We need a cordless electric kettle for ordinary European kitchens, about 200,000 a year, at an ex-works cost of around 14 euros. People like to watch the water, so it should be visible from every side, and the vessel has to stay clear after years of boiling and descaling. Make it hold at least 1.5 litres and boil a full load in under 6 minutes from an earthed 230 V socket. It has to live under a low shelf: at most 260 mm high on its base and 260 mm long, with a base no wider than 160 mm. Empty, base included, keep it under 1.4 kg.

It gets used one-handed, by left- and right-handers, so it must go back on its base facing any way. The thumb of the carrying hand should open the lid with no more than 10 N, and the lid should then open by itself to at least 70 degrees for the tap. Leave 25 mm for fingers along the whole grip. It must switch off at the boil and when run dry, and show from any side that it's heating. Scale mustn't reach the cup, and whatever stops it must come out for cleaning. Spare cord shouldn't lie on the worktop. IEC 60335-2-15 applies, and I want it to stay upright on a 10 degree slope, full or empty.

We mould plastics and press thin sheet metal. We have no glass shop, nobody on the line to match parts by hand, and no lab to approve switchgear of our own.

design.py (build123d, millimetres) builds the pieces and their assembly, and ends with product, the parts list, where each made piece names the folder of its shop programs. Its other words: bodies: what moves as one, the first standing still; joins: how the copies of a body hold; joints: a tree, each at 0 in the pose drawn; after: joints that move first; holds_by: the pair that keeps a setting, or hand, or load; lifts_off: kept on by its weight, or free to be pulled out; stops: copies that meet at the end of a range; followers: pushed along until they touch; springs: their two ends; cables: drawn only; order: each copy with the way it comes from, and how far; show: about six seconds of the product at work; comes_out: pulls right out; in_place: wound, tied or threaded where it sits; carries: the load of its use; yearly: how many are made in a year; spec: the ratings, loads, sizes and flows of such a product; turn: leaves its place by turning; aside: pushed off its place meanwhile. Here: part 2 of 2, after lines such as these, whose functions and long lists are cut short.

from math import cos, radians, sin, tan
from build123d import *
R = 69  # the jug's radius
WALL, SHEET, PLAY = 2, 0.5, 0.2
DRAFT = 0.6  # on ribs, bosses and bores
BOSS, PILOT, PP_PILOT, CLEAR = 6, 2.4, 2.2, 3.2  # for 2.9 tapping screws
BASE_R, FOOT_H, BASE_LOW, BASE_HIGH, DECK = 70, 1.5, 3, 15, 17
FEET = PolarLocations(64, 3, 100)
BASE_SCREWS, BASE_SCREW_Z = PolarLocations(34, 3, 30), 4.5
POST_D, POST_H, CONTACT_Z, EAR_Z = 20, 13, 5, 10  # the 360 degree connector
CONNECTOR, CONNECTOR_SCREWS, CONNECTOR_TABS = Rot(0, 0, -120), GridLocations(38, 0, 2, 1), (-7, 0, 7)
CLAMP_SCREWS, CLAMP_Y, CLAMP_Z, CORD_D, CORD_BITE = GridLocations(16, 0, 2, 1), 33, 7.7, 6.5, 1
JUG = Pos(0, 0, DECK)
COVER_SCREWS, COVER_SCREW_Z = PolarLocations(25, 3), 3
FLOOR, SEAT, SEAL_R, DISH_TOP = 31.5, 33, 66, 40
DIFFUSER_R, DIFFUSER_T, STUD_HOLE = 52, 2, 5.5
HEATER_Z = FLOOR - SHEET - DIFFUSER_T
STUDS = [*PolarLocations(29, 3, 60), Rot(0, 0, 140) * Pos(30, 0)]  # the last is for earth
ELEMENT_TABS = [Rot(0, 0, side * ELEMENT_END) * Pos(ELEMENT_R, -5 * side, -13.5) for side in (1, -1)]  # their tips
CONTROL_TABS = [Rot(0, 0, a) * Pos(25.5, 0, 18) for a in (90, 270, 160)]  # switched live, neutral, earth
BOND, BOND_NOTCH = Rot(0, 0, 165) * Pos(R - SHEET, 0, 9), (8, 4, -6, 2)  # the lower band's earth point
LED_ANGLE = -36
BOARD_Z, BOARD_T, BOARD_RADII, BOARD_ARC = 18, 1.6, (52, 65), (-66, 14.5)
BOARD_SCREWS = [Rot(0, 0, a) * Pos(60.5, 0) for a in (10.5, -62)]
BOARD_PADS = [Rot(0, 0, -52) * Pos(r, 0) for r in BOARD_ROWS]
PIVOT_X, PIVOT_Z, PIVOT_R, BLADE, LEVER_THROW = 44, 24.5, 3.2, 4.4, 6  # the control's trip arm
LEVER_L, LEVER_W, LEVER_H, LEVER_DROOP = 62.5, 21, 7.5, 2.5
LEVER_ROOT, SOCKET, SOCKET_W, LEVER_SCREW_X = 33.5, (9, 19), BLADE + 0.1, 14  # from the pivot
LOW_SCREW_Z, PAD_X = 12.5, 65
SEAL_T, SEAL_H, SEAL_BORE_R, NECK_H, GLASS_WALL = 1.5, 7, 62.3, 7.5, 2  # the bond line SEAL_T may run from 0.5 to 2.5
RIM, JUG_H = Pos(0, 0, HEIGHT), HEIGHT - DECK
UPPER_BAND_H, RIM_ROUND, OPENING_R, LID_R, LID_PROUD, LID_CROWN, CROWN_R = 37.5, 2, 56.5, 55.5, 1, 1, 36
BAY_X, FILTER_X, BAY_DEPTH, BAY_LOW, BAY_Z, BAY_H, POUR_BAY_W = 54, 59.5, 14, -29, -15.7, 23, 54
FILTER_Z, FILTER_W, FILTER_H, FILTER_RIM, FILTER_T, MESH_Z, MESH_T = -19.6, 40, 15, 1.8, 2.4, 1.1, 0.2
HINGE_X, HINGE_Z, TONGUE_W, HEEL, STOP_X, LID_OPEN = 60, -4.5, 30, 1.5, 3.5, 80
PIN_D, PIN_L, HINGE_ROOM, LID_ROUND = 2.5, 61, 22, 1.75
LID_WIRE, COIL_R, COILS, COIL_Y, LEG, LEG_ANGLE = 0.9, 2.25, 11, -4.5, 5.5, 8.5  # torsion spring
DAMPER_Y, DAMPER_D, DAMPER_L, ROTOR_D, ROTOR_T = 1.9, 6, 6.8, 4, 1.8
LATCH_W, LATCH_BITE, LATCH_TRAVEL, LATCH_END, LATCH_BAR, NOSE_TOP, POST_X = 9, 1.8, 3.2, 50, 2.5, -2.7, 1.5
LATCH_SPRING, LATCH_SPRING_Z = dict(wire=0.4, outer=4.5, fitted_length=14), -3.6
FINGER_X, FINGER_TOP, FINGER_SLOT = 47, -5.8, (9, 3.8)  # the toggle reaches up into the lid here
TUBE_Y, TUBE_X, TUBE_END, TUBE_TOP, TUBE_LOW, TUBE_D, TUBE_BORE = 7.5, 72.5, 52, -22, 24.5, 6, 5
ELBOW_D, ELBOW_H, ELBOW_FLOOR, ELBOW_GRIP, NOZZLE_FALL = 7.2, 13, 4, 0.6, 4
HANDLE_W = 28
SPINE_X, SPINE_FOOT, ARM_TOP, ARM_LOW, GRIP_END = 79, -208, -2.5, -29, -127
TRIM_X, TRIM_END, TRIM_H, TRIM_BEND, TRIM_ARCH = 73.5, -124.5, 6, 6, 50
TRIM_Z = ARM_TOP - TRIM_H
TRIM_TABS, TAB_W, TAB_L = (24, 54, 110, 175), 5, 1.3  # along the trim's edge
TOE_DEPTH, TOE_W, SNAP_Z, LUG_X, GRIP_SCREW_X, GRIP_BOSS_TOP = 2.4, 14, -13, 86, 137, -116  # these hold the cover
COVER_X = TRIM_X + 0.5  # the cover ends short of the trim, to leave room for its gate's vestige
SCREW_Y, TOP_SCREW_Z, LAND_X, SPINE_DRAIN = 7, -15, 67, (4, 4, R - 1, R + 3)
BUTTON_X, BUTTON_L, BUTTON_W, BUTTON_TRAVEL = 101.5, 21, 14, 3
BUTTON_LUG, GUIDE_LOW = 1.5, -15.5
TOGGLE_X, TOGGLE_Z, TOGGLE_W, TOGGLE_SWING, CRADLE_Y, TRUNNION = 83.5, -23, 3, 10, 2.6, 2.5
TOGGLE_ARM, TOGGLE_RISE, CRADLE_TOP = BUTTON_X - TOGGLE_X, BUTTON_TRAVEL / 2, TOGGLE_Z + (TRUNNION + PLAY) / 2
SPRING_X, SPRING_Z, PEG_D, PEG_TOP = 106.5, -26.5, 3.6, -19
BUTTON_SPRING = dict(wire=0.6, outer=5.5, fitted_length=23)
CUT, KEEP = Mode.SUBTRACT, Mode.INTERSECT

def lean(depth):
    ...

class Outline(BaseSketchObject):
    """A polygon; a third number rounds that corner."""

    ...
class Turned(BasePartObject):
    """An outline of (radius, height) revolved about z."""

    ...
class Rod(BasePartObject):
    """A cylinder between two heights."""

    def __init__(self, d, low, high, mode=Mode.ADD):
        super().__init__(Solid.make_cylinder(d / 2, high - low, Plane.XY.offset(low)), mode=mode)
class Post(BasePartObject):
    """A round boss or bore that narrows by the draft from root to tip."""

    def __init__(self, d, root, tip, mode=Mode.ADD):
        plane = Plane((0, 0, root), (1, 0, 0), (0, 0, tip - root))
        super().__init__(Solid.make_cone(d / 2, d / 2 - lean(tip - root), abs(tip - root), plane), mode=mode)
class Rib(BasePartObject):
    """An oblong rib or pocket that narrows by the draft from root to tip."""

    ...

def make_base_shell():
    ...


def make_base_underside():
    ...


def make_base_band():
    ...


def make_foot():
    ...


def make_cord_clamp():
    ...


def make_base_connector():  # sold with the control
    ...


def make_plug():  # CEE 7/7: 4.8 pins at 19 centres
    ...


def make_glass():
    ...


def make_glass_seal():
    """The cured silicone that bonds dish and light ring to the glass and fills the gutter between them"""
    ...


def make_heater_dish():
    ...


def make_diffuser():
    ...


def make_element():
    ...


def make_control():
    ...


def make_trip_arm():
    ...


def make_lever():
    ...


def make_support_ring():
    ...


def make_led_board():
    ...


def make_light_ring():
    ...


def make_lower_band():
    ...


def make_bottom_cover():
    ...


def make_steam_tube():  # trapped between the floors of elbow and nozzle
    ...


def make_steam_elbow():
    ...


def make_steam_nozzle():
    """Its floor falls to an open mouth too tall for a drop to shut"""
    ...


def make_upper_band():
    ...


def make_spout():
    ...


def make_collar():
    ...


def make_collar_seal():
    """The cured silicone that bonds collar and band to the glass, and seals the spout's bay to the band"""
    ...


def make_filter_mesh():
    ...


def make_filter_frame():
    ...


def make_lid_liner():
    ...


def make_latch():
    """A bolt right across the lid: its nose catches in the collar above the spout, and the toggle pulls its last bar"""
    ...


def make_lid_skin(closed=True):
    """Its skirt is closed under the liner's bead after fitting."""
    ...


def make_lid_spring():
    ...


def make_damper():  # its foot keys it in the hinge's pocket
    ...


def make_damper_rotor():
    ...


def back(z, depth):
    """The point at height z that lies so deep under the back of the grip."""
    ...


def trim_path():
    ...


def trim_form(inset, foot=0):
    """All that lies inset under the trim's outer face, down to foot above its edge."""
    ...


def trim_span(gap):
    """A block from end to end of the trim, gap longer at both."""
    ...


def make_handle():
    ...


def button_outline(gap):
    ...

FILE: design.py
def make_handle_cover():
    under = ARM_TOP - 1.8
    with BuildPart() as lips:
        with BuildSketch(Plane(trim_path() @ 0, (0, 1, 0), (1, 0, 0))):
            Outline((10.6, -2), (11.6, -2), (11.85, SHEET), (12.5, SHEET), (12.3, 3.2), (10.1, 3.2))
            mirror(about=Plane.YZ)
        sweep(path=trim_path())
        with Locations((LUG_X + 2.5, 0, TRIM_END + 3)):
            Box(80, HANDLE_W, 130, align=(Align.MIN, Align.CENTER, Align.MIN), mode=KEEP)
    with BuildPart() as p:
        add(trim_form(SHEET, SHEET))
        add(trim_form(SHEET + 1.6), mode=CUT)
        add(trim_span(0), mode=KEEP)
        split(bisect_by=Plane.YZ.offset(COVER_X))
        add(lips.part)
        with BuildSketch(Plane((BUTTON_X, 0, GUIDE_LOW))):  # guide for the button
            Outline(*button_outline(1.4))
        extrude(amount=under - GUIDE_LOW, taper=-DRAFT)
        with BuildSketch(Plane((BUTTON_X, 0, GUIDE_LOW))):
            Outline(*button_outline(PLAY))
        extrude(amount=ARM_TOP - GUIDE_LOW, taper=DRAFT, mode=CUT)
        with Locations((TOGGLE_X + 1.2, -CRADLE_Y), (TOGGLE_X + 1.2, CRADLE_Y)):  # these shut the toggle's cradles
            Rib(4.4, 1.6, under, CRADLE_TOP)
        with Locations((LUG_X - 1.6, 0)), GridLocations(0, 20.8, 1, 2):  # lugs keep the hook from backing out
            Rib(3.4, 2.6, under - 0.7, GUIDE_LOW)
        with Locations((GRIP_SCREW_X, 0)):  # a screw from the grip's end holds the cover down
            Post(BOSS, GRIP_BOSS_TOP, TRIM_END - 0.15)
            Post(PP_PILOT, TRIM_END - 0.15, GRIP_BOSS_TOP, CUT)
            with Locations((3.5, 0)):
                Rib(3, 1.6, GRIP_BOSS_TOP, TRIM_END)
        x, z = SPINE_X + 0.1, SNAP_Z - PLAY
        with Locations((x + 1.1, 0)):  # snap hook: stem and barb
            Rib(2.2, 7.6, under, z)
        with BuildSketch(Plane.XZ):
            Outline((x - 0.8, z), (x - 0.8, z - 0.5), (x + 0.3, z - 1.8), (x + 1, z - 1.8), (x + 2, z))
        extrude(amount=2.7, both=True)
        with BuildSketch(Plane.XZ):  # toe
            x = back(TRIM_END, TOE_DEPTH)[0]
            Outline((x - 0.7, GRIP_END + PLAY), (x + 0.7, GRIP_END + PLAY), (x + 0.7, TRIM_END + 2), (x - 0.9, TRIM_END + 14))
        extrude(amount=TOE_W / 2, both=True)
    return p.part


def make_handle_trim(closed=True):
    """Its tabs are bent under the cover after fitting."""
    path = trim_path()
    edge = HANDLE_W / 2 - SHEET
    with BuildPart() as p:
        add(trim_form(0))
        add(trim_form(SHEET, -1), mode=CUT)
        add(trim_span(0), mode=KEEP)
        with BuildSketch(Plane((BUTTON_X, 0, TRIM_Z))):
            Outline(*button_outline(2 * PLAY))
        extrude(amount=TRIM_H + 1, mode=CUT)
        with BuildSketch(*[Plane(path @ (s / path.length), (0, 1, 0), path % (s / path.length)) for s in TRIM_TABS]):
            if closed:
                Outline((edge - TAB_L, 0), (edge + PLAY, 0), (edge + PLAY, SHEET), (edge - TAB_L, SHEET))
            else:
                Outline((edge + 0.1, -TAB_L), (edge + SHEET + 0.1, -TAB_L), (edge + SHEET, 0), (edge, 0))
            mirror(about=Plane.YZ)
        extrude(amount=TAB_W / 2, both=True)
    return p.part


def make_button():
    low, seat = GUIDE_LOW - BUTTON_LUG - TRIM_Z, SPRING_Z + BUTTON_SPRING["fitted_length"] - TRIM_Z
    ceiling = seat + 1.5
    with BuildPart() as p:
        with BuildSketch(Plane.XY.offset(low)):
            Outline(*button_outline(0))
        extrude(amount=20, taper=DRAFT)
        split(bisect_by=Plane(Pos(0, 0, 8.7) * Rot(0, -3, 0)), keep=Keep.BOTTOM)
        fillet(p.faces().sort_by(Axis.Z)[-1].edges(), 0.8)
        with Locations((2, 0)):  # lugs under the guide
            Rib(10, BUTTON_W + 3, low, low + BUTTON_LUG)
        with BuildSketch(Plane.XY.offset(low)):
            Outline(*button_outline(-1.5))
        extrude(amount=ceiling - low, taper=DRAFT, mode=CUT)
        Post(3.2, ceiling, TOGGLE_Z + BUTTON_TRAVEL - TRIM_Z)  # pushes the toggle
        with Locations((SPRING_X - BUTTON_X, 0)):  # seats the spring and ends the stroke
            Rib(1.2, 6.5, ceiling, seat)
            Post(PEG_D, ceiling, PEG_TOP + BUTTON_TRAVEL - TRIM_Z)
    return p.part


def make_toggle():
    """The button presses its tail; its finger rises into the lid and draws the latch back. It falls back by its weight"""
    x, z = FINGER_X - TOGGLE_X, FINGER_TOP - TOGGLE_Z
    with BuildPart() as p:
        with BuildSketch(Plane.XZ):
            Outline((x - 0.3, z, 0.5), (x - 2.6, z, 0.5), (x - 3.4, 1, 4), (0, -2.3), (TOGGLE_ARM, 0.1), (TOGGLE_ARM, 2.6), (6.5, 3.7),
                    (0, 5.3), (x + 2.3, 6.8, 1))
            with Locations((TOGGLE_ARM, TOGGLE_RISE)):
                Circle(TOGGLE_RISE)
        extrude(amount=TOGGLE_W / 2, both=True)
        with Locations(Plane.XZ):
            Rod(TRUNNION, -CRADLE_Y - 0.8, CRADLE_Y + 0.8)
    return p.part


# ---- Springs and standard parts

def make_spring(wire, outer, fitted_length):
    with BuildPart() as p:
        Rod(outer, 0, fitted_length)
        Hole(outer / 2 - wire)
    return p.part


def make_button_spring():
    return make_spring(**BUTTON_SPRING)


def make_latch_spring():
    return make_spring(**LATCH_SPRING)


def make_hinge_pin():
    with BuildPart() as p:
        Rod(PIN_D, 0, PIN_L)
        chamfer(p.edges().filter_by(GeomType.CIRCLE), 0.25)
    return p.part


def make_screw(d, length):  # pan head, without its cross recess
    with BuildPart() as p:
        Turned((0, -length), (0.1 * d, -length), (d / 2, 0.8 * d - length), (d / 2, 0), (0.95 * d, 0), (0.95 * d, 0.83 * d, 0.4 * d), (0, 0.83 * d))
    return p.part


def make_grip_screw():  # ISO 7050 ST2.9 x 9.5, without its cross recess
    with BuildPart() as p:
        Turned((0, -9.5), (0.3, -9.5), (1.45, -7.2), (1.45, -1.3), (2.75, 0), (0, 0))
    return p.part


def make_stud():
    with BuildPart() as p:
        Rod(4.5, -0.8, 0)
        Rod(3, -8, 0)
    return p.part


def make_washer():
    with BuildPart() as p:
        Rod(7, 0, 0.5)
        Hole(1.6)
    return p.part


def make_nut():
    with BuildPart() as p:
        with BuildSketch():
            RegularPolygon(2.75, 6, major_radius=False)
            Circle(1.5, mode=CUT)
        extrude(amount=2.4)
    return p.part


def make_earth_lug():
    with BuildPart() as p:
        with BuildSketch():
            Circle(4)
            Rectangle(3.5, 10, align=(Align.CENTER, Align.MIN))
            Circle(1.6, mode=CUT)
        extrude(amount=-0.8)
    return p.part


HINGE = RIM * Pos(HINGE_X, 0, HINGE_Z)
TOGGLE = RIM * Pos(TOGGLE_X, 0, TOGGLE_Z)
BUTTON = RIM * Pos(BUTTON_X, 0, TRIM_Z)
BUTTON_SEAT = RIM * Pos(SPRING_X, 0, SPRING_Z)
LATCH_SEAT = RIM * Pos(-POST_X, 0, LATCH_SPRING_Z) * Rot(0, -90, 0)
COIL, DAMPER = HINGE * Pos(0, COIL_Y), HINGE * Pos(0, DAMPER_Y)
FILTER = RIM * Pos(-FILTER_X - lean(FILTER_Z + SHEET + WALL), 0, FILTER_Z) * Rot(0, DRAFT, 0) * Plane.YZ.location
LEVER = JUG * Pos(PIVOT_X, 0, PIVOT_Z) * Rot(0, LEVER_DROOP, 0)
HEATER = JUG * Pos(0, 0, HEATER_Z)
GLASS = JUG * Pos(0, 0, SEAT + SEAL_T)
BOARD = JUG * Pos(0, 0, BOARD_Z) * Rot(0, 0, LED_ANGLE)
PLUG = Pos(-20, 135, 18.3) * Rot(0, 90, 0) * Rot(0, 0, 90)
FLIP = Rot(180, 0, 0)
WASHERS = [HEATER * stud * Pos(0, 0, -grip) * FLIP for stud, grip in zip(STUDS, (WALL, WALL, WALL, 0.8))]

if __name__ == "__main__":
    foot, stud, washer, nut = make_foot(), make_stud(), make_washer(), make_nut()
    screw, long_screw, small_screw = make_screw(2.9, 9.5), make_screw(2.9, 22), make_screw(2.2, 6.5)
    assembly = Compound(children=[
        Location() * make_base_shell(),  # Base shell-1
        Location() * make_base_underside(),  # Base underside-1
        Location() * make_base_band(),  # Base band-1
        CONNECTOR * make_base_connector(),  # Base connector-1
        Pos(0, CLAMP_Y, CLAMP_Z) * make_cord_clamp(),  # Cord clamp-1
        PLUG * make_plug(),  # Mains plug-1
        *[Pos(0, 0, FOOT_H) * at * foot for at in FEET],  # Foot
        GLASS * make_glass(),  # Glass-1
        JUG * make_glass_seal(),  # Glass seal-1

        RIM * make_collar_seal(),  # Collar seal-1
        JUG * make_heater_dish(),  # Heater dish-1
        HEATER * make_diffuser(),  # Diffuser-1
        HEATER * make_element(),  # Element-1
        *[HEATER * Pos(0, 0, DIFFUSER_T) * at * stud for at in STUDS],  # Stud
        *[at * washer for at in WASHERS],  # Spring washer
        *[at * Pos(0, 0, 0.5) * nut for at in WASHERS],  # Nut
        HEATER * STUDS[3] * make_earth_lug(),  # Earth lug-1
        JUG * make_control(),  # Control-1
        LEVER * make_trip_arm(),  # Trip arm-1
        LEVER * make_lever(),  # Lever-1
        JUG * make_support_ring(),  # Support ring-1
        BOARD * make_led_board(),  # LED board-1
        JUG * make_light_ring(),  # Light ring-1
        JUG * make_lower_band(),  # Lower band-1
        JUG * make_bottom_cover(),  # Bottom cover-1
        JUG * Pos(TUBE_X, TUBE_Y, TUBE_LOW + ELBOW_FLOOR) * make_steam_tube(),  # Steam tube-1
        JUG * Pos(TUBE_X, TUBE_Y, TUBE_LOW) * make_steam_nozzle(),  # Steam nozzle-1
        RIM * Pos(TUBE_X, TUBE_Y, TUBE_TOP) * FLIP * make_steam_elbow(),  # Steam elbow-1
        RIM * make_collar(),  # Collar-1
        RIM * make_upper_band(),  # Upper band-1
        RIM * make_spout(),  # Spout-1
        FILTER * make_filter_frame(),  # Filter frame-1
        FILTER * Pos(0, 0, MESH_Z) * make_filter_mesh(),  # Filter mesh-1
        RIM * make_lid_liner(),  # Lid liner-1
        RIM * Pos(0, 0, LID_PROUD) * make_lid_skin(),  # Lid skin-1
        HINGE * Rot(90, 0, 0) * Pos(0, 0, -PIN_L / 2) * make_hinge_pin(),  # Hinge pin-1
        COIL * Rot(90, 0, 0) * make_lid_spring(),  # Lid spring-1
        DAMPER * make_damper(),  # Damper-1
        DAMPER * make_damper_rotor(),  # Damper rotor-1
        RIM * make_handle(),  # Handle-1
        RIM * make_handle_cover(),  # Handle cover-1
        RIM * make_handle_trim(),  # Handle trim-1
        BUTTON * make_button(),  # Button-1
        TOGGLE * make_toggle(),  # Toggle-1
        RIM * make_latch(),  # Latch-1
        BUTTON_SEAT * make_button_spring(),  # Button spring-1
        LATCH_SEAT * make_latch_spring(),  # Latch spring-1
        *[Pos(0, 0, BASE_SCREW_Z) * at * FLIP * screw for at in BASE_SCREWS],  # Base screw
        *[CONNECTOR * Pos(0, 0, EAR_Z - WALL) * at * FLIP * small_screw for at in CONNECTOR_SCREWS],  # Connector screw
        *[Pos(0, CLAMP_Y, CLAMP_Z - WALL) * at * FLIP * screw for at in CLAMP_SCREWS],  # Clamp screw
        *[BOARD * at * FLIP * small_screw for at in BOARD_SCREWS],  # Board screw
        *[JUG * Pos(0, 0, COVER_SCREW_Z) * at * FLIP * screw for at in COVER_SCREWS],  # Cover screw
        *[JUG * Pos(PAD_X, y, LOW_SCREW_Z) * Rot(0, -90, 0) * screw for y in (-SCREW_Y, SCREW_Y)],  # Lower handle screw
        *[RIM * Pos(SPINE_X + 0.1, y, TOP_SCREW_Z) * Rot(0, 90, 0) * long_screw for y in (-SCREW_Y, SCREW_Y)],  # Upper handle screw
        RIM * Pos(GRIP_SCREW_X, 0, GRIP_END + 0.15) * FLIP * make_grip_screw(),  # Grip screw-1
        LEVER * Pos(LEVER_SCREW_X, 0, -LEVER_H / 2) * FLIP * small_screw,  # Lever screw-1
    ])


def made(name, material, finish, **words):
    return {name: {"folder": name.lower().replace(" ", "_"), "material": material, "finish": finish, **words}}


def stainless(size, *names):
    return {name: {"bought": size, "material": STEEL, "finish": "stainless steel"} for name in names}


def copies(name, count):
    return [f"{name}-{k + 1}" for k in range(count)]


def at(place, x=0, y=0, z=0):
    return list((place * Pos(x, y, z)).position)


def put(way, travel, *names):
    return {"put": list(names), "from": way, "travel": travel}


def lead(d, colour, body, *points):
    return {"d": d, "finish": f"{colour} rubber", "through": [[body, *point] for point in points]}


STEEL, SPRING_STEEL, BRUSHED, BLACK = "stainless steel 304", "stainless spring steel 301", "brushed stainless steel", "black plastic"
CONTROL = "kettle control 230 V 13 A with steam switch, dry-boil thermostats, thermal fuse and 360 degree connector"
ROTARY_DAMPER = "rotary barrel damper 6 x 9, hollow shaft, 15 N mm at 20 rpm, food-grade grease"
ABOVE, BELOW, REAR, FRONT, FAR, NEAR = [0, 0, 1], [0, 0, -1], [1, 0, 0], [-1, 0, 0], [0, 1, 0], [0, -1, 0]

product = {
    "name": "Cordless glass kettle, 1.7 L",
    "yearly": 200000,
    "pieces": {
        **made("Base shell", "PP V0", BLACK),
        **made("Base underside", "PP V0", BLACK),
        **made("Base band", STEEL, BRUSHED),
        **made("Cord clamp", "PA6-GF30 V0", "white plastic"),
        **made("Foot", "rubber EPDM", "black rubber"),
        **made("Heater dish", STEEL, BRUSHED),
        **made("Diffuser", "aluminium 3003-H14", "aluminium"),
        **made("Lever", "PBT-GF30 V0", "#4a4a4d plastic"),
        **made("Support ring", "PBT-GF30 V0", BLACK),
        **made("LED board", "FR4", "green"),
        **made("Light ring", "PC", "translucent #4a48ff plastic"),
        **made("Lower band", STEEL, BRUSHED),
        **made("Bottom cover", "PP V0", BLACK),
        **made("Steam tube", "PP", BLACK),
        **made("Steam elbow", "silicone", "black rubber"),
        **made("Steam nozzle", "silicone", "black rubber"),
        **made("Collar", "PP", BLACK),
        **made("Upper band", STEEL, BRUSHED),
        **made("Spout", STEEL, BRUSHED),
        **made("Filter frame", "PP", BLACK),
        **made("Lid liner", "PP", BLACK),
        **made("Lid skin", STEEL, BRUSHED, set=True),
        **made("Hinge pin", SPRING_STEEL, "stainless steel"),
        **made("Lid spring", SPRING_STEEL, "stainless steel"),
        **made("Handle", "PA6-GF30", BLACK),
        **made("Handle cover", "PP", BLACK),
        **made("Handle trim", STEEL, BRUSHED, set=True),
        **made("Button", "ABS", "chrome"),
        **made("Toggle", "acetal (POM)", "white plastic"),
        **made("Latch", "acetal (POM)", "white plastic"),
        **made("Button spring", SPRING_STEEL, "stainless steel"),
        **made("Latch spring", SPRING_STEEL, "stainless steel"),
        "Glass": {"bought": "borosilicate glass kettle body 138 x 151", "material": "glass", "finish": "clear", "grams": 305},
        "Element": {"bought": "sheathed heating element 230 V 2200 W", "material": "aluminium", "finish": "aluminium", "grams": 50},
        "Control": {"bought": CONTROL, "material": "PA6-GF30 V0", "finish": BLACK, "grams": 55},
        "Trip arm": {"bought": CONTROL, "material": "PA6-GF30 V0", "finish": BLACK, "grams": 1},
        "Base connector": {"bought": "360 degree kettle base connector 230 V 13 A, three poles", "material": "PA6-GF30 V0", "finish": BLACK, "grams": 15},
        "Mains plug": {"bought": "earthed mains plug CEE 7/7 250 V 16 A with 0.75 m cord 3 x 0.75 mm2, 6.5 across", "material": "PVC", "finish": BLACK, "grams": 90},
        **{name: {"bought": f"{grams} g of food-grade RTV silicone adhesive, 200 C", "material": "silicone", "finish": "light grey rubber"}
           for name, grams in (("Glass seal", 11), ("Collar seal", 12))},
        "Damper": {"bought": ROTARY_DAMPER, "material": "PBT-GF30", "finish": BLACK},
        "Damper rotor": {"bought": ROTARY_DAMPER, "material": "PBT-GF30", "finish": BLACK},
        "Filter mesh": {"bought": "stainless filter gauze 42 x 17", "material": STEEL, "finish": "stainless steel"},
        "Stud": {"bought": "weld stud ISO 13918 PT M3x8 A2", "material": STEEL, "finish": "stainless steel",
                 "threads": [{"male": True, "d": 3, "pitch": 0.5, "from": [0, 0, -1], "to": [0, 0, -8]}]},
        "Earth lug": {"bought": "earth ring terminal M3, nickel plated", "material": "brass C260", "finish": "nickel"},
        "Grip screw": {"bought": "countersunk tapping screw ISO 7050 ST2.9x9.5 A2", "material": STEEL, "finish": "stainless steel",
                       "threads": [{"male": True, "d": 2.9, "pitch": -1.1, "from": [0, 0, -1.3], "to": [0, 0, -9.5]}]},
        **stainless("DIN137 M3", "Spring washer"),
        **stainless("ISO4032 M3", "Nut"),
        **stainless("TAPPING 2.9x9.5", "Base screw", "Clamp screw", "Cover screw", "Lower handle screw"),
        **stainless("TAPPING 2.2x6.5", "Connector screw", "Board screw", "Lever screw"),
        **stainless("TAPPING 2.9x22", "Upper handle screw"),
    },
    "bodies": {
        "base": ["Base shell-1"],
        "jug": [*[f"{name}-1" for name in (
                    "Glass", "Glass seal", "Heater dish", "Diffuser", "Element", "Earth lug", "Control", "Support ring", "LED board",
                    "Light ring", "Lower band", "Bottom cover", "Steam tube", "Steam elbow", "Steam nozzle", "Collar", "Collar seal",
                    "Upper band", "Spout", "Filter frame", "Filter mesh", "Hinge pin", "Lid spring", "Damper", "Handle", "Handle cover",
                    "Handle trim", "Button spring", "Grip screw")],
                *copies("Stud", 4), *copies("Spring washer", 4), *copies("Nut", 4),
                *copies("Board screw", 2), *copies("Cover screw", 3), *copies("Lower handle screw", 2), *copies("Upper handle screw", 2)],
        "lid": ["Lid liner-1", "Lid skin-1", "Latch spring-1", "Damper rotor-1"],
        "button": ["Button-1"],
        "toggle": ["Toggle-1"],
        "latch": ["Latch-1"],
        "lever": ["Lever-1", "Trip arm-1", "Lever screw-1"],
    },
    "joins": [
        *[[foot, "Base underside-1", "snap"] for foot in copies("Foot", 3)],
        ["Diffuser-1", "Heater dish-1", "solder"],  # furnace brazed with Al-Si filler
        ["Element-1", "Diffuser-1", "solder"],  # brazed in the same pass
        *[[stud, "Heater dish-1", "weld"] for stud in copies("Stud", 4)],  # stud welds
        ["Spout-1", "Upper band-1", "weld"],  # laser seam round the flange
        # The silicone cures in a jig that centres the glass, sets the height, and turns studs and prism to the collar's bosses
        *[["Glass seal-1", name, "glue"] for name in ("Glass-1", "Heater dish-1", "Light ring-1")],
        *[["Collar seal-1", name, "glue"] for name in ("Glass-1", "Collar-1", "Upper band-1")],  # the collar is flamed and primed
        ["Lower band-1", "Light ring-1", "glue"],  # bedded all round in the same silicone, so that spills stay outside
        *[[name, "Steam tube-1", "press"] for name in ("Steam elbow-1", "Steam nozzle-1")],
        ["Steam elbow-1", "Collar-1", "snap"],
        ["Filter frame-1", "Filter mesh-1", "overmould"],
        ["Filter frame-1", "Collar-1", "snap"],
        ["Lid skin-1", "Lid liner-1", "crimp"],  # rolled rim
        ["Handle trim-1", "Handle cover-1", "stake"],  # eight tabs bent under the cover's edge
        ["Handle cover-1", "Handle-1", "snap"],
    ],
    "joints": [
        {"name": "jug", "type": "turn-slide", "on": "base", "moves": "jug", "at": at(JUG), "axis": ABOVE,
         "range": {"slide": [0, 40], "turn": [-180, 180]}, "lifts_off": True, "comes_out": True},  # it turns without end
        {"name": "lever", "type": "hinge", "on": "jug", "moves": "lever", "at": at(LEVER), "axis": NEAR, "range": [0, LEVER_THROW],
         "holds_by": ["Control-1", "Trip arm-1"]},  # 0 is on; the control's own spring holds it past centre at both ends
        {"name": "button", "type": "slide", "on": "jug", "moves": "button", "at": at(BUTTON), "axis": BELOW, "range": [0, BUTTON_TRAVEL]},
        {"name": "toggle", "type": "hinge", "on": "jug", "moves": "toggle", "at": at(TOGGLE), "axis": FAR, "range": [0, TOGGLE_SWING]},
        {"name": "lid", "type": "hinge", "on": "jug", "moves": "lid", "at": at(HINGE), "axis": FAR, "range": [0, LID_OPEN],
         "after": {"button": BUTTON_TRAVEL}, "holds_by": ["Latch-1", "Collar-1"]},
        {"name": "latch", "type": "slide", "on": "lid", "moves": "latch", "at": at(LATCH_SEAT), "axis": REAR, "range": [0, LATCH_TRAVEL]},
    ],
    "stops": [
        {"joint": "lid", "at": 0, "between": ["Lid liner-1", "Collar-1"]},
        {"joint": "lid", "at": LID_OPEN, "between": ["Lid liner-1", "Collar-1"]},
        {"joint": "latch", "at": 0, "between": ["Latch-1", "Lid liner-1"]},
        {"joint": "latch", "at": LATCH_TRAVEL, "between": ["Latch-1", "Lid liner-1"]},
        {"joint": "button", "at": 0, "between": ["Button-1", "Handle cover-1"]},
        {"joint": "button", "at": BUTTON_TRAVEL, "between": ["Button-1", "Handle-1"]},
        {"joint": "lever", "at": 0, "between": ["Trip arm-1", "Control-1"]},
        {"joint": "lever", "at": LEVER_THROW, "between": ["Trip arm-1", "Control-1"]},
    ],
    "followers": [
        {"joint": "toggle", "between": ["Toggle-1", "Button-1"], "toward": -1},
        {"joint": "latch", "between": ["Latch-1", "Toggle-1", "Collar-1"], "toward": -1},
    ],
    "springs": [
        {"copy": "Lid spring-1", "from": ["jug", at(COIL * Rot(0, -LEG_ANGLE, 0), -LEG, COILS / 2, -COIL_R)],
         "to": ["lid", at(COIL, -LEG, -COILS / 2, COIL_R)]},
        {"copy": "Button spring-1", "from": ["jug", at(BUTTON_SEAT)], "to": ["button", at(BUTTON_SEAT, z=BUTTON_SPRING["fitted_length"])]},
        {"copy": "Latch spring-1", "from": ["lid", at(LATCH_SEAT)], "to": ["latch", at(LATCH_SEAT, z=LATCH_SPRING["fitted_length"])]},
    ],
    "cables": [
        # Mains cord, and its live, neutral and earth cores to the base connector; earth is the longest
        lead(CORD_D, "black", "base", ([0, CLAMP_Y - 4, EAR_Z], FAR), ([0, CLAMP_Y + 3, EAR_Z], FAR), ([0, 52, 5], FAR), ([0, BASE_R, 5], FAR),
             ([-25, 95, 3.3], FRONT), ([-50, 116, 8], FAR), (at(PLUG), REAR)),
        *[lead(2.2, colour, "base", ([0, CLAMP_Y - 4, EAR_Z + x / 4], NEAR), ([18, 19, EAR_Z + x / 3], [1, -1, 0]),
               (at(CONNECTOR, x - 6, 35, EAR_Z + x / 3), at(CONNECTOR, 1)), (at(CONNECTOR, x, 22, EAR_Z), at(CONNECTOR, y=-1)))
          for x, colour in zip(CONNECTOR_TABS, ("brown", "blue", "green"))],
        # Switched live and neutral from the control to the element
        *[lead(2.4, colour, "jug", (at(JUG * tab, 4), [0, side, 0]), ([20, 33 * side, 27], REAR), (at(HEATER * end), ABOVE))
          for tab, end, side, colour in zip(CONTROL_TABS, ELEMENT_TABS, (1, -1), ("brown", "blue"))],
        # Earth from the control to its stud on the heater; base band, head and handle lie behind insulation, far from live parts
        lead(2.4, "green", "jug", (at(JUG * CONTROL_TABS[2], 4), FRONT), (at(HEATER * STUDS[3], 0, 9, -0.8), ABOVE)),
        # From the same lug to the lower band, where a crimped steel tag is spot-welded on before the band is fitted
        lead(2.4, "green", "jug", (at(HEATER * STUDS[3], 0, 7, -0.8), BELOW), (at(JUG * BOND, -12), FRONT), (at(JUG * BOND), FRONT)),
        # The LED board, across the element
        lead(1.6, "brown", "jug", (at(HEATER * ELEMENT_TABS[0]), BELOW), ([35, 0, 26], NEAR), ([24, -44, 26], NEAR),
             (at(BOARD * BOARD_PADS[0]), ABOVE)),
        lead(1.6, "blue", "jug", (at(JUG * CONTROL_TABS[1], 2, 0, -0.4), BELOW), ([5, -42, 28], NEAR), (at(BOARD * BOARD_PADS[1]), ABOVE)),
    ],
    "order": [
        {"put": ["Base shell-1"]},
        put(ABOVE, 40, "Mains plug-1"),  # its cord is threaded through the loose underside and laid in now
        put(BELOW, 30, "Base connector-1", "Cord clamp-1", "Base band-1"),
        put(BELOW, 20, *copies("Connector screw", 2), *copies("Clamp screw", 2)),
        put(BELOW, 20, "Base underside-1"),
        put(BELOW, 20, *copies("Base screw", 3), *copies("Foot", 3)),
        {"group": "heater", "steps": [
            {"put": ["Heater dish-1"]}, put(BELOW, 20, *copies("Stud", 4)), put(BELOW, 20, "Diffuser-1"), put(BELOW, 20, "Element-1")]},
        {"group": "band", "steps": [{"put": ["Upper band-1"]}, put(FRONT, 30, "Spout-1")]},
        {"group": "bolt", "steps": [{"put": ["Latch-1"]}, {"put": ["Latch spring-1"], "path": [[2.8, 0, 0], [0, 0, 20]]}]},
        {"group": "lid", "steps": [
            {"put": ["Lid liner-1"]}, put(ABOVE, 20, "@bolt"), put(ABOVE, 10, "Lid skin-1"), put(BELOW, 25, "Lid spring-1"),
            put(BELOW, 25, "Damper-1", "Damper rotor-1")]},
        {"group": "filter", "steps": [{"put": ["Filter mesh-1"]}, put(REAR, 20, "Filter frame-1")]},  # moulded round it
        {"group": "collar", "steps": [{"put": ["Collar-1"]}, {"put": ["@filter"], "path": [[45, 0, 0], [0, 0, 40]]}]},
        {"group": "head", "steps": [
            {"put": ["@lid"]}, {**put(BELOW, 30, "@collar"), "aside": {"Latch-1": [LATCH_BITE + 0.5, 0, 0]}}, put(NEAR, 110, "Hinge pin-1")]},
        {"group": "duct", "steps": [{"put": ["Steam tube-1"]}, put(BELOW, 20, "Steam nozzle-1"), put(ABOVE, 20, "Steam elbow-1")]},
        {"group": "support", "steps": [
            {"put": ["Support ring-1"]}, put(BELOW, 30, "LED board-1"), put(BELOW, 30, *copies("Board screw", 2))]},
        {"group": "handle", "steps": [{"put": ["Handle-1"]}, {"put": ["Toggle-1"], "path": [[0, 0, 3], [-50, 0, 0]]}]},
        {"group": "cover", "steps": [{"put": ["Handle cover-1"]}, put([1, 0, 1], 60, "Handle trim-1"), put(BELOW, 140, "Button-1")]},
        {"group": "jug", "steps": [
            {"put": ["Glass-1"]},
            {"put": ["Glass seal-1", "Collar seal-1"], "in_place": "poured"},
            put(BELOW, 20, "@heater"),
            put(ABOVE, 20, "@head"),
            put(ABOVE, 50, "@band"),
            put(BELOW, 30, "Light ring-1"),
            put(BELOW, 30, "@support"),
            put(BELOW, 50, "Lower band-1"),
            put(REAR, 30, "@duct"),
            {**put(REAR, 50, "@handle"), "turn": {"at": at(RIM, R, 0, ARM_TOP), "axis": NEAR, "angle": 12}},  # hooked in by the toggle
            put(REAR, 80, *copies("Upper handle screw", 2)),
            {"put": copies("Lower handle screw", 2), "path": [[-20, 0, 0], [0, 0, -20]]},
            put(ABOVE, 30, "Button spring-1"),
            {"put": ["@cover"], "path": [[0, 0, 25], [80, 0, 0]]},
            put(BELOW, 20, "Grip screw-1"),
            put(BELOW, 40, "Control-1", "Trip arm-1"),
            put(BELOW, 30, "Earth lug-1"),
            put(BELOW, 40, *copies("Spring washer", 4)),
            put(BELOW, 40, *copies("Nut", 4)),
            put(at(Rot(0, LEVER_DROOP, 0), 1), 40, "Lever-1"),
            put(at(Rot(0, LEVER_DROOP, 0), z=-1), 40, "Lever screw-1"),
            put(BELOW, 20, "Bottom cover-1"),
            put(BELOW, 20, *copies("Cover screw", 3))]},
        put(ABOVE, 40, "@jug"),
    ],
    "show": [
        {"move": {"lever": LEVER_THROW}, "seconds": 0.3},
        {"move": {"jug.slide": 40}, "seconds": 0.8},
        {"move": {"button": BUTTON_TRAVEL}, "seconds": 0.3},
        {"move": {"lid": LID_OPEN}, "seconds": 0.9},
        {"move": {"button": 0}, "seconds": 0.2},
        {"move": {"lid": 0}, "seconds": 0.9},
        {"move": {"jug.slide": 0}, "seconds": 0.8},
        {"move": {"lever": 0}, "seconds": 0.3},
        {"light": True, "seconds": 2},
    ],
    "carries": [{"on": ["Heater dish-1"], "newtons": 17}],
    "spec": {
        "volts": 230, "watts": 2200, "hot": {"Element-1": 160}, "size": [232, None, 240], "grams": 1200,
        "work": [{"drive": "button", "by": "finger", "out": "latch", "travel": LATCH_BITE + 0.5}],
        "flows": [
            {"of": "water", "bar": 0, "in": at(RIM, z=-60), "out": at(RIM, 3 - R, 0, FILTER_Z)},
            {"of": "steam", "bar": 0, "in": at(RIM, TUBE_END + 1, TUBE_Y, TUBE_TOP), "out": at(JUG, TUBE_END + 1, TUBE_Y, TUBE_LOW), "bore": 4}],
    },
}
